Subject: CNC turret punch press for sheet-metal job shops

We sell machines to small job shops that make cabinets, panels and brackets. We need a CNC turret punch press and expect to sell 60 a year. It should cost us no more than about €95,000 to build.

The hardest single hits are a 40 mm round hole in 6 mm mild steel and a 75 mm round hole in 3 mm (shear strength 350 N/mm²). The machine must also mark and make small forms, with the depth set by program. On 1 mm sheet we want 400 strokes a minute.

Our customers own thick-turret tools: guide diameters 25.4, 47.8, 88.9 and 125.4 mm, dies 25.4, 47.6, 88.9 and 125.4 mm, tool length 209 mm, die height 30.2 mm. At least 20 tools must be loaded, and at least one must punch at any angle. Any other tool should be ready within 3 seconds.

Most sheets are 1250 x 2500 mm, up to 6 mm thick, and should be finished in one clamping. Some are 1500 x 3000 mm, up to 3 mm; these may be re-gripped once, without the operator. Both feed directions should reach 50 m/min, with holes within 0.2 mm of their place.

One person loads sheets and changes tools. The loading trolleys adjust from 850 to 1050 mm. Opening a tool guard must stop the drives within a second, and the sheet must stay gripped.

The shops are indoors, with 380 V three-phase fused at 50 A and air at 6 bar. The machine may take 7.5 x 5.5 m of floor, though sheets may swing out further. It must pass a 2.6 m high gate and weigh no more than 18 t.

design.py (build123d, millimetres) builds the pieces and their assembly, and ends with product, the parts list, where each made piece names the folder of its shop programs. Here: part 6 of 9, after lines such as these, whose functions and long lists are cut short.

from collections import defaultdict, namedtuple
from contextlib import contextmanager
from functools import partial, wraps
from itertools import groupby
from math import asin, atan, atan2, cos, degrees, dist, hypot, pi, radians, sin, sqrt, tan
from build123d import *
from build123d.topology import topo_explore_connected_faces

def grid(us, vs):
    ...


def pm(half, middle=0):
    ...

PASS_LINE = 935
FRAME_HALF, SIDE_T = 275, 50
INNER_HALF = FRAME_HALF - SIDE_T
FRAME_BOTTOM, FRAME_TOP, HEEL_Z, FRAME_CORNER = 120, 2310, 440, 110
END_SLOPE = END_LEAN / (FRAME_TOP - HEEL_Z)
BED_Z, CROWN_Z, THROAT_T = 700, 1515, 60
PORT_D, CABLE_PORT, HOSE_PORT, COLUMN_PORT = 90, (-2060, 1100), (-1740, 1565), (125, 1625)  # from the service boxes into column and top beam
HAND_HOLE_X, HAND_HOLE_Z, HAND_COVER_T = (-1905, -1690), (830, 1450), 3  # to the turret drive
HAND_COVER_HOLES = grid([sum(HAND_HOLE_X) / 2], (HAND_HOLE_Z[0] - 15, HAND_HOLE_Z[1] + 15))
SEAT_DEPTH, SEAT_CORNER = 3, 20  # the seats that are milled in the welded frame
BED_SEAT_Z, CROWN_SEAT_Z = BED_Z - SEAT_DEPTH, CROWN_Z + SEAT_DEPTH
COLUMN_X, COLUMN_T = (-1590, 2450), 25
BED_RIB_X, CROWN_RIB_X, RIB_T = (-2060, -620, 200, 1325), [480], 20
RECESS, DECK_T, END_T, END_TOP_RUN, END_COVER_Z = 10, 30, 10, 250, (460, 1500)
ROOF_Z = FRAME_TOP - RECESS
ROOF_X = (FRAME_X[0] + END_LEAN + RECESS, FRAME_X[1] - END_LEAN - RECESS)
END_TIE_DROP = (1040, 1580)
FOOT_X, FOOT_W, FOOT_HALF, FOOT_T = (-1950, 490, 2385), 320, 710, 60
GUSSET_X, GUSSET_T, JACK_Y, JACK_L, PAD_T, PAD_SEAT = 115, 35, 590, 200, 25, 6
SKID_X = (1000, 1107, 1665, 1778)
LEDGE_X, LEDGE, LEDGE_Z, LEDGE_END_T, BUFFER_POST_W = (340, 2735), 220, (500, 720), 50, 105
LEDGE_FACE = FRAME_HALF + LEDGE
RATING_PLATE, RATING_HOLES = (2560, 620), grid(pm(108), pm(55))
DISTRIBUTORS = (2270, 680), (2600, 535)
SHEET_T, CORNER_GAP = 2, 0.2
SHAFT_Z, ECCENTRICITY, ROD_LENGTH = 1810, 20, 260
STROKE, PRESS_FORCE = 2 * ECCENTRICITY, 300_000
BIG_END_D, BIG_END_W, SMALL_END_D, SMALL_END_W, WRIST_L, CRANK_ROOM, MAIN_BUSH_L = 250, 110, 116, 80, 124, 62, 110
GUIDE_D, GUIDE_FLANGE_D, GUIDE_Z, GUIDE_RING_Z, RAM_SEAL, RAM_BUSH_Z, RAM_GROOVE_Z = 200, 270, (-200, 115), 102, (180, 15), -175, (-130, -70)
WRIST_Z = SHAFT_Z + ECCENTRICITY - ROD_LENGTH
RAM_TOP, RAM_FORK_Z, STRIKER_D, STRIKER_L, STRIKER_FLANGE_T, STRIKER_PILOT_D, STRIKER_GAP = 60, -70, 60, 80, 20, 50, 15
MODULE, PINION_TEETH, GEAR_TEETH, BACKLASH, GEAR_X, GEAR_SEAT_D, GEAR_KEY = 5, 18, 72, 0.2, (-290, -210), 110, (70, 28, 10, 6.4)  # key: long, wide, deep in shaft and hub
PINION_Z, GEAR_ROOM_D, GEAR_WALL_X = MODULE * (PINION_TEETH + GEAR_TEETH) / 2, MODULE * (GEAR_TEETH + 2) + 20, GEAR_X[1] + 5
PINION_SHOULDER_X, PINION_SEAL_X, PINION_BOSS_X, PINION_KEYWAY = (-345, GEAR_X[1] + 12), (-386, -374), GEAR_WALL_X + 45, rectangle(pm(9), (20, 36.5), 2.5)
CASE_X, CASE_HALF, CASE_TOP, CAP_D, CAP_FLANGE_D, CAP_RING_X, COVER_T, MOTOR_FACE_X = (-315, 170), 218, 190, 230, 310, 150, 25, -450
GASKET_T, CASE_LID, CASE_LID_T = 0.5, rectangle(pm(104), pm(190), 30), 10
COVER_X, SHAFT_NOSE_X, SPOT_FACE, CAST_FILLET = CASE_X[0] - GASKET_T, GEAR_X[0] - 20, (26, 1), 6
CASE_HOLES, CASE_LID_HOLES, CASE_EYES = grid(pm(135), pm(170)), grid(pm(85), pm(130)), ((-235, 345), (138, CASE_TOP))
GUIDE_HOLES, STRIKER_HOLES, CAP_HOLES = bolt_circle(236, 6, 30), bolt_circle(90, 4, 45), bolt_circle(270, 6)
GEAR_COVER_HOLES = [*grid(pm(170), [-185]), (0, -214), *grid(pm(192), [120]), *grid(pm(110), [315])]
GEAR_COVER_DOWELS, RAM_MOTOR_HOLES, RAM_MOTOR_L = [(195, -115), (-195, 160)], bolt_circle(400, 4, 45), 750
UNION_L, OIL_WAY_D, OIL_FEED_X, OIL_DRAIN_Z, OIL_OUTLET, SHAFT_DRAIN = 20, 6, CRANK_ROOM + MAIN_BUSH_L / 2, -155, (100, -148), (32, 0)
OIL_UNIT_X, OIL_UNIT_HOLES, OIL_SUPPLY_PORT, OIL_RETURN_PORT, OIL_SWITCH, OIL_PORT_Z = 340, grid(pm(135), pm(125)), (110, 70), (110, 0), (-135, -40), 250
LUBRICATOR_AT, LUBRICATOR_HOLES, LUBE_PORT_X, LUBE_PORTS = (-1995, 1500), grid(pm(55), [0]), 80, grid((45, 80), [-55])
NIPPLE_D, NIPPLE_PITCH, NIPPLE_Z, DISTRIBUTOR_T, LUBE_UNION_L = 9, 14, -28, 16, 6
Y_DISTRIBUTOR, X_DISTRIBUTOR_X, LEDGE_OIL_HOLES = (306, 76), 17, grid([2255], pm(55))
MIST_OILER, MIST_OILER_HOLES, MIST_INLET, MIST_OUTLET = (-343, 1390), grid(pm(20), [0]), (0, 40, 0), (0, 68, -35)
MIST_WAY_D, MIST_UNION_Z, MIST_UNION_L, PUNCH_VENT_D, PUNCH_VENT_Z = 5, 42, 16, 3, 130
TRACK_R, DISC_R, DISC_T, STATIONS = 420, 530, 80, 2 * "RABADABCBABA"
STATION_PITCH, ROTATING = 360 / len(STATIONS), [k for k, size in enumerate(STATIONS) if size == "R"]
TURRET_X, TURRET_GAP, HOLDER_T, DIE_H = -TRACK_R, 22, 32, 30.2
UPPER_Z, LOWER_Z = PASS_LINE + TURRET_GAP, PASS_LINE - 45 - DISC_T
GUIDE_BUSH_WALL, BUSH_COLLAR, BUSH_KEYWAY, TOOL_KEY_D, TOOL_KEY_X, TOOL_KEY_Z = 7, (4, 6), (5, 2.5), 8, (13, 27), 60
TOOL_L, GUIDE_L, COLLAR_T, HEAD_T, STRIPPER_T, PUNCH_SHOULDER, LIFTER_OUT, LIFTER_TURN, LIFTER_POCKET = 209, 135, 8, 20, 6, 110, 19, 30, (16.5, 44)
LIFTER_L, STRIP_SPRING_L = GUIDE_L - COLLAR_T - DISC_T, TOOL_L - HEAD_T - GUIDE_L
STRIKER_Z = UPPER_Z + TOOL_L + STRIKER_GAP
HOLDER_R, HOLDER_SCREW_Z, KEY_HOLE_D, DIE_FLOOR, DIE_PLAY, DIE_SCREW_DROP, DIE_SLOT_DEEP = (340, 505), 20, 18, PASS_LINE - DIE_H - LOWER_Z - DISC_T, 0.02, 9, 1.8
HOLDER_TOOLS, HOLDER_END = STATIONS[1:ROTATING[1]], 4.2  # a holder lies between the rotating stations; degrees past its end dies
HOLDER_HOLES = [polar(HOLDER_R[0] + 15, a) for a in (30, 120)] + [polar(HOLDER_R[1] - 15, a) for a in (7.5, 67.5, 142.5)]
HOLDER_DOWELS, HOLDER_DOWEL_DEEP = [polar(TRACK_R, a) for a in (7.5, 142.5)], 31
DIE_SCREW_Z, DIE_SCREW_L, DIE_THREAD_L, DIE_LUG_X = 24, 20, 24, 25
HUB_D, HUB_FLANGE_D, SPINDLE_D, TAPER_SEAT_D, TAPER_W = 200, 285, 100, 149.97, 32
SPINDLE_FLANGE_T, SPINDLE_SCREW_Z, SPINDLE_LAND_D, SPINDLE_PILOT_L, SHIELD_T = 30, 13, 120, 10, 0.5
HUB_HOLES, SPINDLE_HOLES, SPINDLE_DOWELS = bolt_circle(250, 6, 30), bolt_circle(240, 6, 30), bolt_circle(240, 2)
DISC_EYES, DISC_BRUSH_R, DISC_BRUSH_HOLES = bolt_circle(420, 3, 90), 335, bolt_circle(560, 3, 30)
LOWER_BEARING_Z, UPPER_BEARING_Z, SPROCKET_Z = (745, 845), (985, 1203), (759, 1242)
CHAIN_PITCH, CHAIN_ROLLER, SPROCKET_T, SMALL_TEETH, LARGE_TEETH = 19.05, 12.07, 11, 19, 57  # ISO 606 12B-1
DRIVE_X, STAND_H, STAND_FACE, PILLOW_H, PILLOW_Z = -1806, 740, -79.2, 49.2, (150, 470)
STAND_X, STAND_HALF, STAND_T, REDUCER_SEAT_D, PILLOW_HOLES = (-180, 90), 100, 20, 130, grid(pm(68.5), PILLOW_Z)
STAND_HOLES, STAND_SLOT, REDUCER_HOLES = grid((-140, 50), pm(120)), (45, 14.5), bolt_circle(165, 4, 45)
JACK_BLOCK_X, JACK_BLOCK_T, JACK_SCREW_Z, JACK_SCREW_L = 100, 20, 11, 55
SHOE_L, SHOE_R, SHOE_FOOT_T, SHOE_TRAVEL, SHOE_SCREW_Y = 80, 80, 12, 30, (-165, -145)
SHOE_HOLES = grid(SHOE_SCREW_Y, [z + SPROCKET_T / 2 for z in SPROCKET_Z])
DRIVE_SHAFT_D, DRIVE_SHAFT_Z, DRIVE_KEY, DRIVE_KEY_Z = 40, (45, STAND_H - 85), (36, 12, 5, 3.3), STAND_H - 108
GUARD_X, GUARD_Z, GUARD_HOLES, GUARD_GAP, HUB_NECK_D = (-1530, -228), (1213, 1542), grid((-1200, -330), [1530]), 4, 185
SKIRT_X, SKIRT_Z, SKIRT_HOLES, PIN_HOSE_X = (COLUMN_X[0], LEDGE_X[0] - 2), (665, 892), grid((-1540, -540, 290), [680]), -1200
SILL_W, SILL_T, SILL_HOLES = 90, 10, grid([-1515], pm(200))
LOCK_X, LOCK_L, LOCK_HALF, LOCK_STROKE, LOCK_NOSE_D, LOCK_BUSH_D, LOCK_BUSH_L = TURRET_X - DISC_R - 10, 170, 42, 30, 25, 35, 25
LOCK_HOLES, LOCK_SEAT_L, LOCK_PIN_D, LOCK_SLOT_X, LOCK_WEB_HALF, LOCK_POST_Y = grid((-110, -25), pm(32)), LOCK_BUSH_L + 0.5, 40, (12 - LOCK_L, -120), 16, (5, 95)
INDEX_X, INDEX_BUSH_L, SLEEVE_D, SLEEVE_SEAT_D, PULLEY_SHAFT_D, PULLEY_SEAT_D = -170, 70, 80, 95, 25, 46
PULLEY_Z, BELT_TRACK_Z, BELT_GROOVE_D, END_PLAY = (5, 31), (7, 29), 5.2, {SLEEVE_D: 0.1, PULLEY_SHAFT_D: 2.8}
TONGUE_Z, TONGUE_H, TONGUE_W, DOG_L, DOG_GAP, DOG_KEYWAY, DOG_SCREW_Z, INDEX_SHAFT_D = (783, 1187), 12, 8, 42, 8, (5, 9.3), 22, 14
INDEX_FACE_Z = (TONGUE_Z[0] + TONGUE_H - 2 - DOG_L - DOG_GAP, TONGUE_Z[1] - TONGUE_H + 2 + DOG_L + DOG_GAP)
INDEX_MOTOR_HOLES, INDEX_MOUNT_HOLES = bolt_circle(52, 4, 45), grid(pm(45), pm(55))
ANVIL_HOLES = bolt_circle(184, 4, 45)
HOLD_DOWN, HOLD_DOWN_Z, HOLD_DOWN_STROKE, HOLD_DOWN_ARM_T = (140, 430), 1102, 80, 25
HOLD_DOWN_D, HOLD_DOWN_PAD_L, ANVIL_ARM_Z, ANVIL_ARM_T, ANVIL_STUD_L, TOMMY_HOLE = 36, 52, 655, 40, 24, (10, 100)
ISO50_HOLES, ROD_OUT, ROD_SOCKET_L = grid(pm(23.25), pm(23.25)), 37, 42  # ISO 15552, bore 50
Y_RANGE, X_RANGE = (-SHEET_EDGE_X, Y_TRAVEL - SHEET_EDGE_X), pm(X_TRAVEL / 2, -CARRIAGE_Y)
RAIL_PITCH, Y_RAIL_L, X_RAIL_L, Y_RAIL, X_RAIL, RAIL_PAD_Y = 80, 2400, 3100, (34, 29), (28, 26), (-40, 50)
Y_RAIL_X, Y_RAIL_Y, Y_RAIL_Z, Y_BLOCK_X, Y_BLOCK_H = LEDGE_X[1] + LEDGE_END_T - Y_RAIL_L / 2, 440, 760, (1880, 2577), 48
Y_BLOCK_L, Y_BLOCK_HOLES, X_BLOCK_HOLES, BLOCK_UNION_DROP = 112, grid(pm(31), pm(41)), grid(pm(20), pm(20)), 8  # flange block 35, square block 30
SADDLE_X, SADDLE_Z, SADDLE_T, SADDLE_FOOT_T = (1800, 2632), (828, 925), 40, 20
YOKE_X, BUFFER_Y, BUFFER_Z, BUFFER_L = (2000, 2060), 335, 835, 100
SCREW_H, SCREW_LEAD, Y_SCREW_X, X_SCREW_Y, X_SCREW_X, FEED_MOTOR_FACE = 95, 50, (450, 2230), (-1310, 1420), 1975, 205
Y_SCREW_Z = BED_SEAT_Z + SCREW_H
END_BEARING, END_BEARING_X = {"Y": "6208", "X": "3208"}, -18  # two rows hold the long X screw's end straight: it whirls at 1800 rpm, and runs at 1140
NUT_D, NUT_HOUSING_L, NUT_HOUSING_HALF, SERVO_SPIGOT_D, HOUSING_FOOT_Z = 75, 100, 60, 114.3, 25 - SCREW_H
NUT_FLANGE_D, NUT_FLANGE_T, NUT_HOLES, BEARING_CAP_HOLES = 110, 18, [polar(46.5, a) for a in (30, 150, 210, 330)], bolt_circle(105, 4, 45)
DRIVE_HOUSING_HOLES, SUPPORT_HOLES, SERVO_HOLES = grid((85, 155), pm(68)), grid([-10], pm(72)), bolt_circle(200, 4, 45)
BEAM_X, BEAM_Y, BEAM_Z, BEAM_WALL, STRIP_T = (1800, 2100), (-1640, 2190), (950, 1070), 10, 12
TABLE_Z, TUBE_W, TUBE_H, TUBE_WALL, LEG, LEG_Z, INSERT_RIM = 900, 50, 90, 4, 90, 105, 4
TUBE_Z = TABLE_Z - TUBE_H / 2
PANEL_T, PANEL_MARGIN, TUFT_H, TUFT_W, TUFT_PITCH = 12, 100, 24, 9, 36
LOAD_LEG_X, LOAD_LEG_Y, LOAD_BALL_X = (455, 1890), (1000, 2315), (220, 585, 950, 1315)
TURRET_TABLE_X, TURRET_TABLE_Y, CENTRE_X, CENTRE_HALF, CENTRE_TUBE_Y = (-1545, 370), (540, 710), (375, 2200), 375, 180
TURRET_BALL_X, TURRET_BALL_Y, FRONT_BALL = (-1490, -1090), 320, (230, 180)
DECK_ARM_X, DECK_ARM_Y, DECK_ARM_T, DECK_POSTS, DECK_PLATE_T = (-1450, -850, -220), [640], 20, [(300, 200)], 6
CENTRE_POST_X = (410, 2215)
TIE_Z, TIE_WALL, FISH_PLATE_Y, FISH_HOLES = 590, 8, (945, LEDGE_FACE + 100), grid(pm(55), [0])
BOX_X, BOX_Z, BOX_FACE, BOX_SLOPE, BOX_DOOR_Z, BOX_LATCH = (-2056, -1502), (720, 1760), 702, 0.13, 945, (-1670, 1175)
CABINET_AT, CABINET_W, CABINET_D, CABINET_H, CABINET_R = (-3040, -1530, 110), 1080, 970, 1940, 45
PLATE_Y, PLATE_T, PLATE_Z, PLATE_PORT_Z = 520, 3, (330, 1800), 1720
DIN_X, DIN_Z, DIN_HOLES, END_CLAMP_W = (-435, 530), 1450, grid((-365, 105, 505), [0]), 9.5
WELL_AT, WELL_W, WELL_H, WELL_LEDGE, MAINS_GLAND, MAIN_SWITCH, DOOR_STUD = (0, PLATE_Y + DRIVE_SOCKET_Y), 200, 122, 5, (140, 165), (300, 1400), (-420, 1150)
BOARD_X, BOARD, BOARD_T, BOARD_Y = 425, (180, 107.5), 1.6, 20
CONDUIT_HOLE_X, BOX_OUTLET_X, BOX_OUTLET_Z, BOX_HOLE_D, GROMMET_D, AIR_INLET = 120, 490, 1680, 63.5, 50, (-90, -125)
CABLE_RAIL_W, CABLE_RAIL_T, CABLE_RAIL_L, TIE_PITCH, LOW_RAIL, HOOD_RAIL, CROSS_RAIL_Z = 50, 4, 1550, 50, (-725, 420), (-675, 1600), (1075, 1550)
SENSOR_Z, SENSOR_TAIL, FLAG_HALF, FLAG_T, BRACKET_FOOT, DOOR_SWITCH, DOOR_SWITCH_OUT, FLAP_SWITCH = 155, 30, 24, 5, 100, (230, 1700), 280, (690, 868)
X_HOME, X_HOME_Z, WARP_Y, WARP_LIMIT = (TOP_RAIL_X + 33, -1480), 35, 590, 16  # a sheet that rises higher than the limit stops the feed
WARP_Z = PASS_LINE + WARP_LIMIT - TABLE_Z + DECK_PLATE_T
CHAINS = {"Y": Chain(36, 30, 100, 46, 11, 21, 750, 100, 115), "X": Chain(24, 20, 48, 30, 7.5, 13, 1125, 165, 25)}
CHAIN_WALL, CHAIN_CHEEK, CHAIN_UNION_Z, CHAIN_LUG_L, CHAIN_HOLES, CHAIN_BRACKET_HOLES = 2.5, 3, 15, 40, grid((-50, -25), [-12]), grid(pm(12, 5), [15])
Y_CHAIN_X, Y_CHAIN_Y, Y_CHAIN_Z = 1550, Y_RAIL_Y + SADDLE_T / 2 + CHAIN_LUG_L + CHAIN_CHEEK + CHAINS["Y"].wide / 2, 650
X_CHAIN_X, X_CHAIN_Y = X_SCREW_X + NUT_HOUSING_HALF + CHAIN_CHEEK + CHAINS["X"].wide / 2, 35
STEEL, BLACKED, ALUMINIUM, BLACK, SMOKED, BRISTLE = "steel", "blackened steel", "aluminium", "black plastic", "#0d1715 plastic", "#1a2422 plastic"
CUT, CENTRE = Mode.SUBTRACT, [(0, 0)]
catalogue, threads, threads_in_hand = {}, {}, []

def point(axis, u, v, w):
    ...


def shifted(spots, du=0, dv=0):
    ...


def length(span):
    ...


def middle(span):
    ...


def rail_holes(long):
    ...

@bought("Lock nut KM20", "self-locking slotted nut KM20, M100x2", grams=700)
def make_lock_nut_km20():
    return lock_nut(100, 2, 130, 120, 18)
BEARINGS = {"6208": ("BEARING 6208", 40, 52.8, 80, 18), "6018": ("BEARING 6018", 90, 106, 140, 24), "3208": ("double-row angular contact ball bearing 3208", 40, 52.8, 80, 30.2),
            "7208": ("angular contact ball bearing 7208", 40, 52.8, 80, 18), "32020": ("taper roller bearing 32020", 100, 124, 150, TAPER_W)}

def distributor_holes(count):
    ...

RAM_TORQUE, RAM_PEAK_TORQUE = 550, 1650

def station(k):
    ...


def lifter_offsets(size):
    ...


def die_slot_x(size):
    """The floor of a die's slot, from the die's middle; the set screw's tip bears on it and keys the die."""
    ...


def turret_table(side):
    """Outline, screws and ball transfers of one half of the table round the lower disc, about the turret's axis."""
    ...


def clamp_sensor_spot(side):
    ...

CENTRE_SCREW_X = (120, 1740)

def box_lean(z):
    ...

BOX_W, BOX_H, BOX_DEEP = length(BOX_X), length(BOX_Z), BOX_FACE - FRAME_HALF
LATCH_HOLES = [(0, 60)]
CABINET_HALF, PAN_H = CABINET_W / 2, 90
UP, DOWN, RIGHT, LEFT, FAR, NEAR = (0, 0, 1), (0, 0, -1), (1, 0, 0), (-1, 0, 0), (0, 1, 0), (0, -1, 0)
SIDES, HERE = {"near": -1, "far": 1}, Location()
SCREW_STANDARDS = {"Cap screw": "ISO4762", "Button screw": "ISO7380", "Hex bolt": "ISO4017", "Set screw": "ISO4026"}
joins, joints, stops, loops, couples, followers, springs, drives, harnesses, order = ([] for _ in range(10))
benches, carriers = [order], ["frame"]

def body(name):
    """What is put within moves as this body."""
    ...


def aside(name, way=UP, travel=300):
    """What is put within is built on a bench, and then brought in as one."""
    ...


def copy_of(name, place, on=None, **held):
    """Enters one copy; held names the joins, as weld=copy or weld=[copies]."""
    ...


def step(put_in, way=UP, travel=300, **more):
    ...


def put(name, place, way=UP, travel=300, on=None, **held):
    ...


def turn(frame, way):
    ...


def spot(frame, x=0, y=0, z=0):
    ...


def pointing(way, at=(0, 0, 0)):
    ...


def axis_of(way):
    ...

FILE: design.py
def screws(d, long, way, seat, holes, frame=HERE, kind="Cap screw", travel=0, singly=False, then=()):
    """Screws whose heads look toward way and bear at seat along it; without a seat, holes are points. then: further moves of their way."""
    name = f"{kind} M{d}x{long}"
    catalogue[name] = {"bought": f"{SCREW_STANDARDS[kind]} M{d}x{long}", "finish": BLACKED}
    seats = holes if seat is None else [point(axis_of(way), u, v, seat) for u, v in holes]
    fitted = [copy_of(name, frame * pointing(way, at)) for at in seats]
    for handful in [[screw] for screw in fitted] if singly else [fitted]:
        step(handful, [tuple(travel * c for c in turn(frame, way)), *then] if then else turn(frame, way), travel or long + 2)


def buttons(d, long, way, seat, holes, frame=HERE, **more):
    screws(d, long, way, seat, holes, frame, "Button screw", **more)


def dowel(d, long, way, seat, holes, frame=HERE, travel=100, **held):
    """Dowels that are driven in from way, until their outer ends lie at seat along it."""
    name, inward = f"Dowel {d}x{long}", tuple(-c for c in way)
    catalogue[name] = {"bought": f"ISO2338 {d}x{long}"}
    return step([copy_of(name, frame * pointing(inward, point(axis_of(way), u, v, seat)), **held) for u, v in holes], turn(frame, way), travel)


def bearing(number, place, way, shaft, housing, travel=200):
    rings = []
    for ring, seat in (("inner", shaft), ("outer", housing)):
        catalogue[f"Bearing {number} {ring}"] = {"bought": BEARINGS[number][0], "finish": STEEL}
        rings.append(copy_of(f"Bearing {number} {ring}", place, seat[0], **({"press": seat[1]} if seat[1] else {})))
    return step(rings, way, travel)


def joint(name, kind, on, at, axis, span=None, **more):
    joints.append({"name": name, "type": kind, "on": on, "moves": name, "at": at, "axis": axis, **({"range": span} if span else {}), **more})


def drive(name, by, rated, peak, speed, brake=False):
    drives.append({"joint": name, "by": by, "rated": round(rated), "peak": round(peak), "speed": speed, "brake": brake})


def unit(fixed, moving, place, on, way, travel=300, moving_place=HERE, **held):
    """A bought unit with its fixed and its moving part; held names the joins of the moving part."""
    return step([copy_of(fixed, place), copy_of(moving, place * moving_place, on, **held)], way, travel)


def facing(side):
    return Rot(0, 0, 90 + 90 * side)


def air_force(d):
    return 0.6 * pi * d * d / 4


TURRET_AT, RAM_AT, DRIVE_AT = Pos(TURRET_X, 0, 0), Pos(0, 0, SHAFT_Z), Pos(DRIVE_X, 0, BED_SEAT_Z)
END_AT = [Pos(ROOF_X[1], 0, ROOF_Z), Pos(ROOF_X[0], 0, ROOF_Z) * Rot(0, 0, 180)]
HOME_FLAG_AT, X_HOME_FLAG_AT = Pos(2200, -LEDGE_FACE, LEDGE_Z[1] - 60), Pos(*X_HOME, BEAM_Z[1]) * Rot(0, 0, 90)
MIST_OILER_AT = Pos(HOLD_DOWN[0] - HOLD_DOWN_ARM_T / 2, *MIST_OILER) * Rot(0, 0, 90)
CHAIN_AT = {"Y": Pos(Y_CHAIN_X, Y_CHAIN_Y, Y_CHAIN_Z), "X": Pos(X_CHAIN_X, X_CHAIN_Y, BEAM_Z[1]) * Rot(0, 0, -90)}
CHAIN_END_AT = {axis: CHAIN_AT[axis] * Pos(size.lower - size.upper, 0, size.high + 2 * size.radius) for axis, size in CHAINS.items()}
BOX_LEFT_X, BOX_Y = BOX_X[0] + box_lean(BOX_Z[0]), BOX_FACE - BOX_DEEP / 2
OIL_UNIT_AT = Pos(BOX_LEFT_X + OIL_UNIT_X, BOX_Y, BOX_Z[0] + SHEET_T)
AIR_SET_AT = OIL_UNIT_AT * Pos(0, AIR_INLET[1] - 2 * BOX_Y, 0)
VALVES_AT, LUBE_PUMP_AT = (Pos(LUBRICATOR_AT[0], side * FRAME_HALF, LUBRICATOR_AT[1]) * facing(-side) for side in SIDES.values())
CABINET, PLATE_AT = Pos(*CABINET_AT), Pos(*CABINET_AT) * Pos(0, PLATE_Y, 0)
BOARD_AT, MAIN_SWITCH_AT = PLATE_AT * Pos(BOARD_X, BOARD_Y, DIN_Z) * Rot(-90, 0, 0), CABINET * Pos(-CABINET_HALF, *MAIN_SWITCH) * Rot(0, -90, 0)
OIL_INLET_AT, OIL_OUTLET_AT = spot(RAM_AT, -OIL_FEED_X, 0, CASE_TOP), spot(RAM_AT, COVER_X - COVER_T, *OIL_OUTLET)
END_TILT = Rot(0, -degrees(atan(END_SLOPE)), 0)
LOCK_AT = {"lower": Pos(LOCK_X, 0, LOWER_Z + DISC_T / 2), "upper": Pos(LOCK_X, 0, UPPER_Z + DISC_T / 2)}
FRONT_BUFFER_X, REAR_BUFFER_X = YOKE_X[0] + Y_RANGE[0] - BUFFER_L, LEDGE_X[1] - BUFFER_L


def hold_down_at(side):
    return Pos(HOLD_DOWN[0], side * HOLD_DOWN[1], HOLD_DOWN_Z) * facing(side)


def on_wall(side, x, z, face=FRAME_HALF):
    return Pos(x, side * face, z) * facing(side)


def door_switch_at(side):
    return on_wall(side, *DOOR_SWITCH) * Rot(90, 0, 0)


def flap_switch_at(side):
    return Pos(DECK_ARM_X[0] + DECK_ARM_T / 2, side * FLAP_SWITCH[0], FLAP_SWITCH[1]) * Rot(90 - 90 * side, 0, 0) * Rot(0, 90, 0)


def warp_flag_at(side):
    return Pos(TURRET_TABLE_X[0], side * WARP_Y, TABLE_Z - DECK_PLATE_T) * Rot(0, 0, -90)


def weld_cable_rails(near, far):
    for side, wall in ((-1, near), (1, far)):
        put("Cable rail", on_wall(side, *LOW_RAIL), (0, side, 0), weld=wall)
        put("Switch bracket", door_switch_at(side), (0, side, 0), weld=wall)
    put("Cable rail", on_wall(-1, *HOOD_RAIL), NEAR, weld=near)
    put("Chain trough", CHAIN_AT["Y"], FAR, weld="Ledge-2")
    put("Cable bridge", Pos(CABLE_PORT[0] + 5 - CABLE_RAIL_W, 0, CROSS_RAIL_Z[0]) * Rot(0, 0, 90), LEFT, 500, weld=[near, far])
    put("Cross cable rail", Pos(CABLE_PORT[0] - 16, INNER_HALF, CROSS_RAIL_Z[1]) * Rot(0, 90, 0), [(200, -20, 0), (0, 0, 1300)], weld=far)
    put("Cross cable rail", Pos(DOOR_SWITCH[0], 0, CROWN_Z) * Rot(0, 90, 0) * Rot(0, 0, 90), DOWN, weld="Crown plate-1")


def fit_frame():
    pads = step([copy_of("Floor pad", Pos(x, y, 0)) for x, y in grid(FOOT_X[::2], pm(JACK_Y))])
    with aside("frame weldment"):
        far = put("Side plate", Pos(0, FRAME_HALF - SIDE_T / 2, 0))
        inside = [("Keel plate", 0, FRAME_BOTTOM), ("Bed plate", 0, BED_Z), *[("Bed rib", x, FRAME_BOTTOM + DECK_T) for x in BED_RIB_X], ("Crown plate", 0, CROWN_Z),
                  *[("Crown rib", x, CROWN_Z + THROAT_T) for x in CROWN_RIB_X], ("Feed column plate", COLUMN_X[1], BED_Z), ("Turret column plate", COLUMN_X[0], BED_Z), ("Top plate", 0, ROOF_Z)]
        plates = [put(name, Pos(x, 0, z), NEAR, 500, weld=far) for name, x, z in inside]
        step([copy_of("Column sill", Pos(COLUMN_X[0], 0, z), weld="Turret column plate-1") for z in (TABLE_Z - DECK_PLATE_T, GUARD_Z[0] + SHEET_T + SILL_T)], NEAR, 500)
        put("Slug chute", Pos(0, 0, FRAME_BOTTOM), DOWN, 550, weld=plates[:2])
        for end in END_AT:
            plates += [put("End plate", end, NEAR, 500, weld=far)] + [put("End tie", end * END_TILT * Pos(-SHEET_T, 0, -drop), NEAR, 500, weld=far) for drop in END_TIE_DROP]
        near = put("Side plate", Pos(0, SIDE_T / 2 - FRAME_HALF, 0), NEAR, weld=plates)
        for x in FOOT_X:
            foot = put("Foot plate", Pos(x, 0, FRAME_BOTTOM), DOWN, weld=[near, far])
            for side, wall in ((-1, near), (1, far)):
                step([copy_of("Foot gusset", Pos(gx, side * FRAME_HALF, FRAME_BOTTOM) * facing(side), weld=[foot, wall]) for gx in pm(GUSSET_X, x)], (0, side, 0), 500)
        step([copy_of("Skid block", Pos(x, 0, FRAME_BOTTOM), weld=[near, far, plates[0]]) for x in SKID_X], DOWN)
        for side, wall in ((-1, near), (1, far)):
            out = (0, side, 0)
            ledge = put("Ledge", Pos(LEDGE_X[1], side * (FRAME_HALF + LEDGE / 2), LEDGE_Z[0]), out, 500, weld=wall)
            put("Rail pad", Pos(Y_RAIL_X, side * Y_RAIL_Y, Y_RAIL_Z) * facing(side), out, 500, weld=ledge)
            put("Ledge end", Pos(LEDGE_X[1] + LEDGE_END_T / 2, side * FRAME_HALF, LEDGE_Z[0]) * facing(side), RIGHT, 500, weld=[ledge, wall])
            put("Buffer stop", Pos(FRONT_BUFFER_X, side * BUFFER_Y, BUFFER_Z), weld=ledge)
            step([copy_of("Fish plate", Pos(x + LEG / 2, side * FISH_PLATE_Y[1], TIE_Z), weld=ledge) for x in LOAD_LEG_X], out)
            arms = step([copy_of("Deck arm", Pos(x, side * FRAME_HALF, TABLE_Z - DECK_PLATE_T) * facing(side), weld=wall) for x in DECK_ARM_X], out, 500)
            put("Switch flag", flap_switch_at(side), RIGHT, 100, weld=arms[0])
            step([copy_of("Deck post", Pos(x, side * y, BED_Z), weld="Bed plate-1") for x, y in DECK_POSTS])
            step([copy_of("Centre post", Pos(x, side * CENTRE_TUBE_Y, BED_Z), weld="Bed plate-1") for x in CENTRE_POST_X])
            arm = put("Hold down arm", Pos(HOLD_DOWN[0], side * FRAME_HALF, HOLD_DOWN_Z) * facing(side), out, 500, weld=wall)
            put("Cylinder plate", hold_down_at(side), out, 500, weld=arm)
            put("Anvil arm", on_wall(side, HOLD_DOWN[0], ANVIL_ARM_Z), out, 500, weld=wall)
        put("Switch flag", HOME_FLAG_AT, NEAR, weld="Ledge-1")
        weld_cable_rails(near, far)
        put("Lower lock post", LOCK_AT["lower"], weld="Bed plate-1")
        put("Upper lock post", LOCK_AT["upper"], FAR, 800, weld="Crown plate-1")
        arm = put("Index motor arm", Pos(INDEX_X, 0, INDEX_FACE_Z[1]), FAR, 800, weld="Crown plate-1")
        put("Index motor plate", Pos(INDEX_X, 0, INDEX_FACE_Z[1]), FAR, 800, weld=arm)
        put("Jack block", Pos(DRIVE_X + JACK_BLOCK_X, 0, BED_Z), UP, 1700, weld="Bed plate-1")
        for xs, tip in ((FOOT_X[::2], PAD_T - PAD_SEAT), (FOOT_X[1:2], 0)):
            screws(48, JACK_L, UP, tip + JACK_L, grid(xs, pm(JACK_Y)), kind="Hex bolt", singly=True)
    joins.extend([f"Hex bolt M48x{JACK_L}-{k}", pad, "rests"] for k, pad in enumerate(pads, 1))  # the middle pair stands on the bare floor
    put("Rating plate", Pos(RATING_PLATE[0], -LEDGE_FACE, RATING_PLATE[1]), NEAR)
    buttons(5, 10, NEAR, -LEDGE_FACE - 1, shifted(RATING_HOLES, *RATING_PLATE))
    for x, z in DISTRIBUTORS:
        fit_distributor("Oil distributor", 3, Pos(x, -LEDGE_FACE, z))


def fit_screw(axis, at, long, nut_at):
    """The ball screw in its nut's seat, with its two bearing housings; at is the driven end, looking along +x."""
    name, out, back, along = f"{axis.lower()} screw", turn(at, RIGHT), turn(at, LEFT), Rot(0, 90, 0)
    nut, screw = step([copy_of(f"{axis} nut", nut_at), copy_of(f"{axis} screw", at, name)], out, long + 200)
    screws(10, 35, RIGHT, NUT_FLANGE_T, NUT_HOLES, nut_at)
    with body("frame" if axis == "Y" else "y axis"):
        put("Screw bearing cap", at, out)
        for x in (0, 18):
            bearing("7208", at * Pos(x, 0, 0) * along, out, (name, screw), (None, None))
        put("Lock nut KMK8", at * Pos(36, 0, 0) * along, out, on=name)
        put("Screw drive housing", at, out)
        screws(8, 30, LEFT, -14, BEARING_CAP_HOLES, at)
        bearing(END_BEARING[axis], at * Pos(END_BEARING_X - long, 0, 0) * along, back, (name, screw), (None, None))
        put("Screw support", at * Pos(-long, 0, 0), back)
        joint(name, "hinge", carriers[-1], spot(at), out)
    couples.append({"follows": name, "drive": f"{axis.lower()} axis", "ratio": -360 / SCREW_LEAD, "between": [screw, nut], "unit": True})


def fit_feed_motor(axis, at, long):
    name, out = f"{axis.lower()} screw", turn(at, RIGHT)
    for holes in (DRIVE_HOUSING_HOLES, shifted(SUPPORT_HOLES, -long)):
        screws(12, 45, UP, HOUSING_FOOT_Z, holes, at, travel=300)
    coupling = put("Feed coupling", at * Pos(118, 0, 0), out, on=name, clamp=f"{axis} screw-1")
    motor = unit("Feed motor", "Feed motor shaft", at * Pos(FEED_MOTOR_FACE, 0, 0), name, out, 200, clamp=coupling)
    screws(12, 45, RIGHT, FEED_MOTOR_FACE + 20, SERVO_HOLES, at, travel=300, then=[(0, 0, 250)])
    thrust = 0.9 * 2000 * pi / SCREW_LEAD
    drive(f"{axis.lower()} axis", motor, 28 * thrust, 72 * thrust, 1333 if axis == "Y" else 950)


def fit_energy_chain(axis, on):
    with body(on):
        put(f"{axis} energy chain", CHAIN_AT[axis], [(0, 0, 40), turn(CHAIN_AT[axis], (0, 200, 0))])
        buttons(5, 10, UP, CHAIN_WALL, CHAIN_HOLES, CHAIN_AT[axis], travel=40, then=[(0, 500, 0)])
    with body(f"{axis.lower()} axis"):
        put(f"{axis} end bracket", CHAIN_END_AT[axis], [(0, 0, 35), turn(CHAIN_AT[axis], (0, 200, 0))])
        buttons(5, 10, FAR, CHAIN_WALL - CHAIN_CHEEK - CHAINS[axis].wide / 2, CHAIN_BRACKET_HOLES, CHAIN_END_AT[axis], travel=60)


def fit_distributor(name, count, at):
    put(name, at, turn(at, NEAR), 100)
    screws(5, 25, NEAR, -DISTRIBUTOR_T, distributor_holes(count), at)


def fit_y_axis():
    for side in SIDES.values():
        rail_at = Pos(Y_RAIL_X, side * Y_RAIL_Y, Y_RAIL_Z)
        put("Y rail", rail_at)
        screws(8, 30, UP, 15, grid(rail_holes(Y_RAIL_L), [0]), rail_at)
        blocks = {x: copy_of("Y block", rail_at * Pos(x - Y_RAIL_X, 0, 0) * facing(end), "y axis") for x, end in zip(Y_BLOCK_X, (-1, 1))}
        for x in reversed(Y_BLOCK_X):
            step([blocks[x]], LEFT, x - 250)
    with aside("y slide", [(0, 0, 140), (-240, 0, 0), (0, -1300, 0)]), body("y axis"):
        yoke = put("Yoke", Pos(YOKE_X[1], 0, Y_SCREW_Z))
        for side in SIDES.values():
            at = Pos(SADDLE_X[0], side * Y_RAIL_Y, SADDLE_Z[0])
            saddle = put("Saddle", at, (0, side, 0), weld=yoke)
            put("Saddle foot", at, DOWN, weld=saddle)
            put("Stop lug", Pos(REAR_BUFFER_X - Y_RANGE[1], side * (Y_RAIL_Y - SADDLE_T / 2 - 55), SADDLE_Z[0]), weld=saddle)
            put("Saddle sole", at * Pos(0, 0, length(SADDLE_Z)), weld=saddle)
        put("Chain lug", CHAIN_END_AT["Y"] * Pos(0, Y_RAIL_Y + SADDLE_T / 2 - Y_CHAIN_Y, 0), FAR, weld=saddle)
        fit_distributor("Y oil distributor", 9, place_of(yoke) * Pos(0, *Y_DISTRIBUTOR) * Rot(0, 0, 90))
        screw_at = Pos(Y_SCREW_X[1], 0, Y_SCREW_Z)
        fit_screw("Y", screw_at, length(Y_SCREW_X), Pos(YOKE_X[1], 0, Y_SCREW_Z))
    with body("y axis"):
        screws(10, 35, UP, SADDLE_Z[0], [hole for x, y in grid(Y_BLOCK_X, pm(Y_RAIL_Y)) for hole in shifted(Y_BLOCK_HOLES, x, y)], travel=50, singly=True)
    fit_feed_motor("Y", screw_at, length(Y_SCREW_X))
    for x, wall in ((FRONT_BUFFER_X, "Buffer stop"), (REAR_BUFFER_X, "Ledge end")):
        step([copy_of("Y buffer", Pos(x, side * BUFFER_Y, BUFFER_Z), glue=f"{wall}-{k}") for k, side in enumerate(SIDES.values(), 1)])
    joint("y axis", "slide", "frame", (YOKE_X[1], 0, Y_SCREW_Z), RIGHT, Y_RANGE)
    stops.extend({"joint": "y axis", "at": end, "between": pair} for end, pair in zip(Y_RANGE, ([yoke, "Y buffer-1"], ["Stop lug-1", "Y buffer-3"])))


def fit_o_ring(name, place, seat):
    step([copy_of(name, place, press=seat)], in_place="opened")  # stretched over the spigot, it grips its groove


def fit_ram():
    crown, pin_at, big_end_at, pinion_at = Pos(0, 0, CROWN_SEAT_Z), Pos(0, 0, WRIST_Z), RAM_AT * Pos(0, 0, ECCENTRICITY), RAM_AT * Pos(0, 0, PINION_Z)
    with aside("ram guide", [(0, 0, -180), (600, 0, 0)]):
        guide = put("Ram guide", crown)
        put("Ram bush", crown, UP, 350, press=guide)
        fit_o_ring("Guide O-ring", crown * Pos(0, 0, GUIDE_RING_Z), guide)
    screws(12, 45, DOWN, -COVER_T, GUIDE_HOLES, crown, travel=230)
    with aside("ram unit", UP, 1200):
        housing = put("Ram housing", RAM_AT)
        put("Main bush", RAM_AT * Pos(-CRANK_ROOM, 0, 0), RIGHT, 400, press=housing)
        with aside("rod", UP, 600), body("rod"):
            rod = put("Connecting rod", big_end_at)
            put("Big end bush", big_end_at, RIGHT, press=rod)
            put("Small end bush", pin_at, RIGHT, press=rod)
        ram = put("Ram", pin_at, DOWN, on="ram")
        put("Wrist pin", pin_at, RIGHT, on="ram", press=ram)
        with body("crank"):
            shaft = put("Eccentric shaft", RAM_AT, RIGHT, 550)
            screws(10, 10, LEFT, SHAFT_NOSE_X, CENTRE, RAM_AT, "Set screw")
        with aside("main bearing cap", RIGHT):
            cap = put("Main bearing cap", RAM_AT)
            put("Main bush", RAM_AT * Pos(CRANK_ROOM, 0, 0) * Rot(0, 0, 180), LEFT, press=cap)
            fit_o_ring("Cap O-ring", RAM_AT * pointing(RIGHT, (CAP_RING_X, 0, 0)), cap)
        screws(12, 45, RIGHT, CASE_X[1] + COVER_T, CAP_HOLES, RAM_AT)
        with body("crank"):
            put("Gear key", RAM_AT * Pos(middle(GEAR_X), 0, GEAR_SEAT_D / 2 - GEAR_KEY[2]), [(0, 0, 25), (-200, 0, 0)], press=shaft)
            gear = put("Ram gear", RAM_AT * Pos(middle(GEAR_X), 0, 0), LEFT, press=shaft)
            put("Lock nut KM20", RAM_AT * pointing(LEFT, (GEAR_X[0], 0, 0)), LEFT)
        with aside("pinion", LEFT):
            pinion = put("Pinion shaft", pinion_at, on="pinion")
            bearing("6208", pinion_at * pointing(RIGHT, (PINION_SHOULDER_X[1], 0, 0)), RIGHT, ("pinion", pinion), (None, housing))
            _, outer = bearing("6018", pinion_at * pointing(LEFT, (PINION_SHOULDER_X[0], 0, 0)), LEFT, ("pinion", pinion), (None, None))
        dowel(12, 45, LEFT, COVER_X - COVER_T, GEAR_COVER_DOWELS, RAM_AT, press=housing)
        put("Gear cover gasket", RAM_AT * Pos(CASE_X[0], 0, 0), LEFT)
        with aside("gear cover", LEFT):
            cover = put("Gear cover", pinion_at * Pos(COVER_X, 0, 0), press=outer)
            put("Pinion seal", pinion_at * pointing(RIGHT, (PINION_SEAL_X[0], 0, 0)), RIGHT, 100, press=cover)
        screws(12, 45, LEFT, COVER_X - COVER_T + SPOT_FACE[1], GEAR_COVER_HOLES, RAM_AT, singly=True)
        motor = unit("Ram motor", "Ram motor shaft", pinion_at * Pos(MOTOR_FACE_X, 0, 0), "pinion", LEFT)
        screws(16, 50, LEFT, MOTOR_FACE_X - 25, RAM_MOTOR_HOLES, pinion_at)
        lid_at = RAM_AT * Pos(0, 0, CASE_TOP + GASKET_T)
        put("Lid gasket", RAM_AT * Pos(0, 0, CASE_TOP))
        put("Ram housing lid", lid_at)
        screws(8, 25, UP, CASE_LID_T, CASE_LID_HOLES, lid_at)
        put("Breather", lid_at * Pos(0, 0, CASE_LID_T), UP, 50)
        for name, way, at in (("Supply union", UP, OIL_INLET_AT), ("Return union", LEFT, OIL_OUTLET_AT)):
            put(name, pointing(way, at), way, 50)
    screws(30, 110, DOWN, CROWN_Z, CASE_HOLES, travel=560)
    put("Ram seal", crown * Pos(0, 0, GUIDE_Z[0]), DOWN, 150, press=guide)
    with body("ram"):
        put("Striker", Pos(0, 0, STRIKER_Z), DOWN, 100)
        screws(10, 35, DOWN, STRIKER_Z + STRIKER_L - STRIKER_FLANGE_T, STRIKER_HOLES, singly=True)
        put("Mist union", pointing(NEAR, (0, -STRIKER_D / 2, STRIKER_Z + MIST_UNION_Z)), NEAR, 50)
    ratio = GEAR_TEETH / PINION_TEETH
    joint("crank", "hinge", "frame", spot(RAM_AT), RIGHT)
    joint("pinion", "hinge", "frame", spot(pinion_at), RIGHT)
    joint("rod", "hinge", "crank", spot(big_end_at), RIGHT)
    joint("ram", "slide", "frame", spot(pin_at), UP, (-STROKE, 0))
    loops.append({"between": ["rod", "ram"], "at": spot(pin_at), "axis": RIGHT})
    couples.append({"follows": "pinion", "drive": "crank", "ratio": -ratio, "between": [pinion, gear]})
    drive("crank", motor, RAM_TORQUE * ratio * 0.98, RAM_PEAK_TORQUE * ratio * 0.98, 1500, True)


def fit_index_drive(level, at, way, travel):
    name = f"{level} index"
    with aside(f"{level} index motor", way, travel):
        motor = unit("Index motor", "Index motor shaft", at, name, UP)
        with body(name):
            put("Drive dog", at, turn(at, UP))
            screws(8, 8, FAR, INDEX_SHAFT_D / 2 + 8, [(0, DOG_SCREW_Z)], at, "Set screw", travel=20)
    screws(5, 16, UP, 10, INDEX_MOTOR_HOLES, at, singly=True)
    joint(name, "hinge", "frame", spot(at), UP)
    drive(name, motor, 12, 36, 1200)


def fit_disc_seats(level, disc, z):
    """Lock bushes and the two rotating stations of one disc, whose underside is at z."""
    for k in range(len(STATIONS)):
        at = TURRET_AT * Rot(0, 0, k * STATION_PITCH) * Pos(DISC_R - LOCK_SEAT_L + LOCK_BUSH_L, 0, z + DISC_T / 2)
        put("Lock bush", at, turn(at, RIGHT), 50, press=disc)
    for n, k in enumerate(ROTATING, 1):
        at, wheels = TURRET_AT * station(k) * Pos(0, 0, z + DISC_T), []
        for kind, name, d, place in (("Sleeve", "Punch sleeve" if level == "upper" else "Die sleeve", SLEEVE_D, at),
                                     ("Pulley", f"{level.title()} pulley shaft", PULLEY_SHAFT_D, at * Pos(INDEX_X, 0, 0))):
            bush = put(f"{kind} bush", place, press=disc)
            joint(f"{level} {kind.lower()} {n}", "hinge", carriers[-1], spot(place), UP)
            with body(joints[-1]["name"]):
                wheels.append(put(name, place))
                if kind == "Pulley":
                    joints[-1]["holds_by"] = [put("Brake washer", place * Pos(0, 0, -INDEX_BUSH_L - END_PLAY[d]), DOWN, 100), bush]
                put(f"{kind} circlip", place * Pos(0, 0, -INDEX_BUSH_L - END_PLAY[d]), DOWN, 100, snap=wheels[-1])
        belt, = step([copy_of("Index belt", at)], in_place="wound")  # endless: it goes in together with the small pulley
        couples.append({"follows": f"{level} sleeve {n}", "drive": f"{level} pulley {n}", "between": wheels, "belt": belt})
        if n == 1:  # this station stands under the ram, with its tongue in the dog
            couples.append({"follows": f"{level} pulley 1", "drive": f"{level} index", "ratio": 1, "between": [wheels[1], "Drive dog-1" if level == "lower" else "Drive dog-2"]})


def fit_tool(k, size, seat):
    """The tool set of one station."""
    at, family = TURRET_AT * station(k) * Pos(0, 0, UPPER_Z), {"R": "B", "D": "C"}.get(size, size)
    with body(f"upper sleeve {1 if k == 0 else 2}" if size == "R" else "turret"):
        if size in "AB":
            put(f"Punch assembly {size}", at, rests=seat)
            return
        lifters = step([copy_of(f"Lifter spring {family}", at * Pos(x, y, DISC_T), **({"rests": "Upper disc-1" if x else seat} if k else {})) for x, y in lifter_offsets(size)])
        with aside(f"tool {k + 1}"):
            with body(carriers[-1] if k else "stripper"):
                guide = put(f"Punch guide {size}", at, **({"rests": lifters} if k else {}))
                put(f"Punch {size}", at, DOWN, on=None if k else "punch")
                plate_copy = put(f"Stripper {size}", at, DOWN, press=guide)
                if size == "R":
                    dowel(TOOL_KEY_D, length(TOOL_KEY_X), RIGHT, TOOL_KEY_X[1], [(0, TOOL_KEY_Z)], at, press=guide)
                spring = put(f"Stripping spring {family}", at * Pos(0, 0, GUIDE_L))
            head = put(f"Punch head {family}", at * Pos(0, 0, TOOL_L), on=None if k else "punch")
    if k == 0:
        joint("punch", "slide", "upper sleeve 1", spot(at), UP, (STRIKER_GAP - STROKE, 0))
        # On a sheet the stripper rides back further by its thickness, to 9 on 6, which the spring allows. No sheet is drawn, and the range is that of an empty hit
        joint("stripper", "slide", "punch", spot(at), UP, (0, STROKE - STRIKER_GAP - TURRET_GAP))
        followers.extend([{"joint": "punch", "between": [head, "Striker-1"], "toward": 1}, {"joint": "stripper", "between": [plate_copy, "Die R-1"], "toward": -1}])
        springs.extend([{"copy": lifters[0], "from": ["upper sleeve 1", spot(at, z=DISC_T)], "to": ["stripper", spot(at, z=DISC_T + LIFTER_L)]},
                        {"copy": spring, "from": ["stripper", spot(at, z=GUIDE_L)], "to": ["punch", spot(at, z=TOOL_L - HEAD_T)]}])

def fit_turret():
    bed, crown = Pos(0, 0, BED_SEAT_Z), TURRET_AT * Pos(0, 0, CROWN_SEAT_Z)
    put("Anvil", bed)
    screws(12, 45, UP, 25, ANVIL_HOLES, bed, travel=300)
    with aside("lower index drive"):
        put("Index motor mount", bed * Pos(INDEX_X, 0, 0))
        fit_index_drive("lower", Pos(INDEX_X, 0, INDEX_FACE_Z[0]), DOWN, 150)
    screws(8, 30, UP, 15, shifted(INDEX_MOUNT_HOLES, INDEX_X), bed, travel=300)
    lower_spindle = put("Lower spindle", TURRET_AT * bed)
    screws(16, 50, UP, SPINDLE_SCREW_Z, SPINDLE_HOLES, TURRET_AT * bed, travel=300)
    put("Grease shield", TURRET_AT * Pos(0, 0, LOWER_BEARING_Z[0]), UP, 200)
    _, outer = bearing("32020", TURRET_AT * Pos(0, 0, LOWER_BEARING_Z[0]), UP, ("frame", lower_spindle), ("lower turret", None))
    with aside("lower disc", [(0, 0, 170), (0, -1400, 0)]), body("lower turret"):
        disc = put("Lower disc", TURRET_AT * Pos(0, 0, LOWER_Z))
        fit_disc_seats("lower", disc, LOWER_Z)
        hub = put("Lower hub", TURRET_AT * Pos(0, 0, LOWER_Z), DOWN, press=outer)
        put("Turret sprocket", TURRET_AT * Pos(0, 0, SPROCKET_Z[0]), DOWN)
        screws(12, 75, DOWN, SPROCKET_Z[0], HUB_HOLES, TURRET_AT)
        for first in (k + 1 for k in ROTATING):
            at = TURRET_AT * Pos(0, 0, LOWER_Z + DISC_T) * Rot(0, 0, first * STATION_PITCH)
            put("Die holder", at)
            screws(10, 35, UP, HOLDER_SCREW_Z, HOLDER_HOLES, at)
            dowel(12, 45, UP, 45 - HOLDER_DOWEL_DEEP, HOLDER_DOWELS, at, press=disc)
            for k, size in enumerate(HOLDER_TOOLS):
                put(f"Die {size}", at * station(k) * Pos(0, 0, DIE_FLOOR + DIE_H))
                screws(8, DIE_SCREW_L, RIGHT, die_slot_x(size) + DIE_SCREW_L, [(0, DIE_SCREW_Z)], at * station(k), "Set screw", travel=80)
        for n, k in enumerate(ROTATING, 1):
            at = TURRET_AT * station(k) * Pos(0, 0, PASS_LINE)
            with body(f"lower sleeve {n}"):
                put("Die R", at)
                screws(8, DIE_SCREW_L, RIGHT, die_slot_x("R") + DIE_SCREW_L, [(0, -DIE_SCREW_DROP)], at, "Set screw")
    bearing("32020", TURRET_AT * Pos(0, 0, LOWER_BEARING_Z[1]), UP, ("frame", lower_spindle), ("lower turret", hub))
    put("Lock nut KM20", TURRET_AT * Pos(0, 0, LOWER_BEARING_Z[1] + TAPER_W))
    with body("lower turret"):
        put("Disc brush panel", TURRET_AT * Pos(0, 0, TABLE_Z), [(0, 0, 80), (0, -1400, 0)])
        buttons(6, 35, UP, TABLE_Z + PANEL_T, DISC_BRUSH_HOLES, TURRET_AT, travel=80)
    with aside("upper disc", [(0, 0, -5), (0, -1400, 0)]):
        with body("turret"):
            disc = put("Upper disc", TURRET_AT * Pos(0, 0, UPPER_Z))
            fit_disc_seats("upper", disc, UPPER_Z)
            hub = put("Upper hub", TURRET_AT * Pos(0, 0, UPPER_Z))
            screws(12, 45, UP, UPPER_Z + DISC_T + 20, HUB_HOLES, TURRET_AT, singly=True)
            put("Turret sprocket", TURRET_AT * Pos(0, 0, SPROCKET_Z[1]))
            screws(12, 30, UP, SPROCKET_Z[1] + SPROCKET_T, HUB_HOLES, TURRET_AT)
        inner, _ = bearing("32020", TURRET_AT * Pos(0, 0, UPPER_BEARING_Z[1]), UP, ("frame", None), ("turret", hub))
        put("Hub seal", TURRET_AT * pointing(DOWN, (0, 0, SPROCKET_Z[1] + SPROCKET_T)), on="turret", press=hub)
        upper_spindle = put("Upper spindle", crown * Rot(180, 0, 0), UP, 400, press=inner)
        bearing("32020", TURRET_AT * Pos(0, 0, UPPER_BEARING_Z[0]), DOWN, ("frame", upper_spindle), ("turret", hub))
        put("Lock nut KM20", TURRET_AT * pointing(DOWN, (0, 0, UPPER_BEARING_Z[0])), DOWN)
        put("Hub end cap", TURRET_AT * Pos(0, 0, UPPER_Z), DOWN, on="turret", press=hub)
        seats = [f"Punch sleeve-{ROTATING.index(k) + 1}" if size == "R" else put(f"Guide bush {size}", TURRET_AT * station(k) * Pos(0, 0, UPPER_Z), on="turret", press=disc) for k, size in enumerate(STATIONS)]
        for k, size in enumerate(STATIONS):
            fit_tool(k, size, seats[k])
    screws(16, 50, DOWN, -SPINDLE_SCREW_Z, SPINDLE_HOLES, crown, travel=70, singly=True)
    for hole in SPINDLE_DOWELS:
        dowel(12, 45, DOWN, -SPINDLE_FLANGE_T + 5, [hole], crown, 60, press="Crown plate-1")
    fit_index_drive("upper", Pos(INDEX_X, 0, INDEX_FACE_Z[1]) * Rot(180, 0, 0), [(0, 0, 52), (0, -800, 0)], 0)


def fit_turret_drive():
    with aside("turret drive", UP, 1700):
        put("Drive stand", DRIVE_AT)
        with aside("drive shaft", RIGHT):
            shaft = put("Turret drive shaft", DRIVE_AT, on="drive shaft")
            sprocket_at = (Pos(DRIVE_X, 0, SPROCKET_Z[0]), Pos(DRIVE_X, 0, SPROCKET_Z[1] + SPROCKET_T) * Rot(180, 0, 0))
            for z, way, at in zip(PILLOW_Z, (DOWN, UP), sprocket_at):
                unit("Pillow block", "Pillow block insert", DRIVE_AT * Pos(0, 0, z), "drive shaft", way)
                with body("drive shaft"):
                    screws(8, 8, RIGHT, 28, [(0, z + 23)], DRIVE_AT, "Set screw")
                    put("Drive sprocket", at, way, clamp=shaft)
            put("Drive key", DRIVE_AT * Pos(DRIVE_SHAFT_D / 2 - DRIVE_KEY[2], 0, DRIVE_KEY_Z) * Rot(0, 90, 0), RIGHT, 100, on="drive shaft", press=shaft)
            coupling = put("Turret coupling", DRIVE_AT * Pos(0, 0, STAND_H - 81), on="drive shaft", clamp=shaft)
        screws(12, 45, RIGHT, 18 - PILLOW_H, PILLOW_HOLES, DRIVE_AT)
        motor = unit("Turret motor", "Turret motor shaft", DRIVE_AT * Pos(0, 0, STAND_H + STAND_T), "drive shaft", UP, clamp=coupling)
        screws(10, 35, UP, STAND_H + STAND_T + 15, REDUCER_HOLES, DRIVE_AT, singly=True)
    screws(12, 45, UP, STAND_T, STAND_HOLES, DRIVE_AT)
    screws(12, JACK_SCREW_L, RIGHT, STAND_X[1] + JACK_SCREW_L, [(0, SEAT_DEPTH + JACK_SCREW_Z)], DRIVE_AT, "Hex bolt", travel=32)
    chains = step([copy_of("Turret chain", TURRET_AT * Pos(0, 0, z)) for z in SPROCKET_Z], in_place="threaded")  # each is closed by its connecting link
    for z in SPROCKET_Z:
        put("Chain tensioner", Pos(COLUMN_X[0] - COLUMN_T, 0, z), [(0, -8, 0), (0, 0, middle(SPROCKET_Z) - z), (-110, 0, 0), (0, -400, 0)])
    screws(8, 30, LEFT, COLUMN_X[0] - COLUMN_T - SHOE_FOOT_T, SHOE_HOLES)
    joint("turret", "hinge", "frame", spot(TURRET_AT, z=UPPER_Z), UP, after={f"{level} pin": -LOCK_STROKE for level in LOCK_AT})
    joint("drive shaft", "hinge", "frame", spot(DRIVE_AT), UP)
    joint("lower turret", "hinge", "frame", spot(TURRET_AT, z=LOWER_Z), UP)
    couples.extend([{"follows": "drive shaft", "drive": "turret", "between": ["Drive sprocket-2", "Turret sprocket-2"], "belt": chains[1]},
                    {"follows": "lower turret", "drive": "drive shaft", "between": ["Turret sprocket-1", "Drive sprocket-1"], "belt": chains[0]}])
    gearing = 0.9 * 20 * LARGE_TEETH / SMALL_TEETH
    drive("turret", motor, 28 * gearing, 45 * gearing, 180)
    for level, at in LOCK_AT.items():
        name, cylinder_at = f"{level} pin", at * Pos(-LOCK_L, 0, 0) * Rot(0, 90, 180)
        with aside(f"{level} lock", [(-40, 0, 0), (0, -550, 0), (0, 0, 120), (0, -400, 0)]):
            cylinder = unit("Pin cylinder", "Pin cylinder rod", cylinder_at, name, LEFT, moving_place=Pos(0, 0, ROD_OUT + LOCK_STROKE))
            put("Lock pin", at, RIGHT, on=name)
            put("Lock housing", at, RIGHT)
            screws(8, 25, UP, 12, ISO50_HOLES, cylinder_at, singly=True)
        screws(10, 100, NEAR, -LOCK_HALF, LOCK_HOLES, at)
        joint(name, "slide", "frame", spot(at), RIGHT, (-LOCK_STROKE, 0))
        drive(name, cylinder, air_force(50), air_force(50), 300)


def fit_chain_guards():
    for (word, side), sill_hole in zip(SIDES.items(), SILL_HOLES):
        out = (0, side, 0)
        put(f"{word.title()} chain guard", Pos(0, 0, GUARD_Z[0]), out, 500)
        buttons(6, 12, DOWN, GUARD_Z[0], [sill_hole])
        put("Turret skirt", Pos(0, side * (FRAME_HALF + SHEET_T / 2), 0), [(0, side * (DISC_R + 3 - FRAME_HALF), 0), (0, 0, 300), (0, side * 300, 0)])
        buttons(6, 12, out, side * (FRAME_HALF + SHEET_T), GUARD_HOLES + SKIRT_HOLES)
        put("Hand hole cover", Pos(0, side * (FRAME_HALF + HAND_COVER_T / 2), 0), out)
        buttons(6, 12, out, side * (FRAME_HALF + HAND_COVER_T), HAND_COVER_HOLES)


def fit_centre_tables():
    for word, side in SIDES.items():
        sideways = [(0, 0, 3), (0, side * 800, 0)]
        with aside(f"{word} deck", sideways):
            deck = put("Turret deck", TURRET_AT * Pos(0, 0, TABLE_Z - DECK_PLATE_T / 2) * Rot(90 - 90 * side, 0, 0))
            put("Warp flag", warp_flag_at(side), LEFT, weld=deck)
            put("Warp detector", warp_flag_at(side) * Pos(0, 0, WARP_Z), LEFT, 50)
        with aside(f"{word} turret brush panel", sideways):
            panel = put(f"{word.title()} turret brush panel", TURRET_AT * Pos(0, 0, TABLE_Z))
            put("Turret ball strip", Pos(TURRET_BALL_X[0], side * TURRET_BALL_Y, TABLE_Z), DOWN, 50, press=panel)
        if side < 0:
            put("Clamp sensor", TURRET_AT * Pos(*clamp_sensor_spot(side), TABLE_Z - DECK_PLATE_T + FLAG_T) * Rot(90, 0, 0), [(0, 0, -60), (300, 0, 0), (0, 0, 300)])
        buttons(6, 25, UP, TABLE_Z + PANEL_T, turret_table(side)[1], TURRET_AT, travel=80, singly=True)
        put("Ball transfer", Pos(FRONT_BALL[0], side * FRONT_BALL[1], TABLE_Z), UP, 50, press=panel)
        put("Centre rail", Pos(CENTRE_X[0], side * CENTRE_TUBE_Y, TUBE_Z))
    screws(10, 20, UP, TABLE_Z - TUBE_H + TUBE_WALL, grid(CENTRE_POST_X, pm(CENTRE_TUBE_Y)), travel=300)
    panel = put("Centre brush panel", Pos(CENTRE_X[0], 0, TABLE_Z))
    buttons(6, 20, UP, PANEL_T, grid(CENTRE_SCREW_X, pm(CENTRE_TUBE_Y)), place_of(panel), travel=80)


def fit_hold_downs():
    travel = HOLD_DOWN_Z - ROD_OUT - HOLD_DOWN_PAD_L - PASS_LINE
    for word, side in SIDES.items():
        name, at = f"{word} hold down", hold_down_at(side) * Rot(180, 0, 0)
        anvil = put("Hold down anvil", hold_down_at(side) * Pos(0, 0, ANVIL_ARM_Z - HOLD_DOWN_Z), [(0, 0, 500), (0, side * 400, 0)])
        cylinder = unit("Hold down cylinder", "Hold down rod", at, name, UP, 100, Pos(0, 0, ROD_OUT))
        screws(8, 25, UP, 12, ISO50_HOLES, at)
        pad = put("Hold down pad", hold_down_at(side) * Pos(0, 0, -ROD_OUT), DOWN, 50, on=name)
        joint(name, "slide", "frame", spot(at), DOWN, (0, travel))
        stops.append({"joint": name, "at": travel, "between": [pad, anvil]})
        drive(name, cylinder, air_force(50), air_force(50), 300, True)  # its brake is the closed centre of its valve


def fit_latch(door, at, thick=3, cam_turn=0):
    """at: the middle of the latch on the door's outer face, which looks toward -y. Returns its body and the place of its cam."""
    name, spindle_at = f"{door} latch", at * Pos(0, 0, 30)
    pair = unit("Latch case", "Latch handle", at, name, turn(at, NEAR), 50, Pos(0, 0, 30))
    buttons(5, 10, FAR, thick, LATCH_HOLES, at)
    joint(name, "hinge", door, spot(spindle_at), turn(at, FAR if cam_turn else NEAR), (0, 90), holds_by=pair)
    return name, spindle_at * Rot(0, cam_turn, 0)


def fit_cam(latch, at):
    put("Latch cam", at, turn(at, FAR), 60, on=latch)


def weld_hinge_pins(hinges_at, carcass, hand):
    step([copy_of("Hinge pin half" if hand > 0 else "Left hinge pin half", at, weld=carcass) for at in hinges_at], turn(hinges_at[0], LEFT), 30)
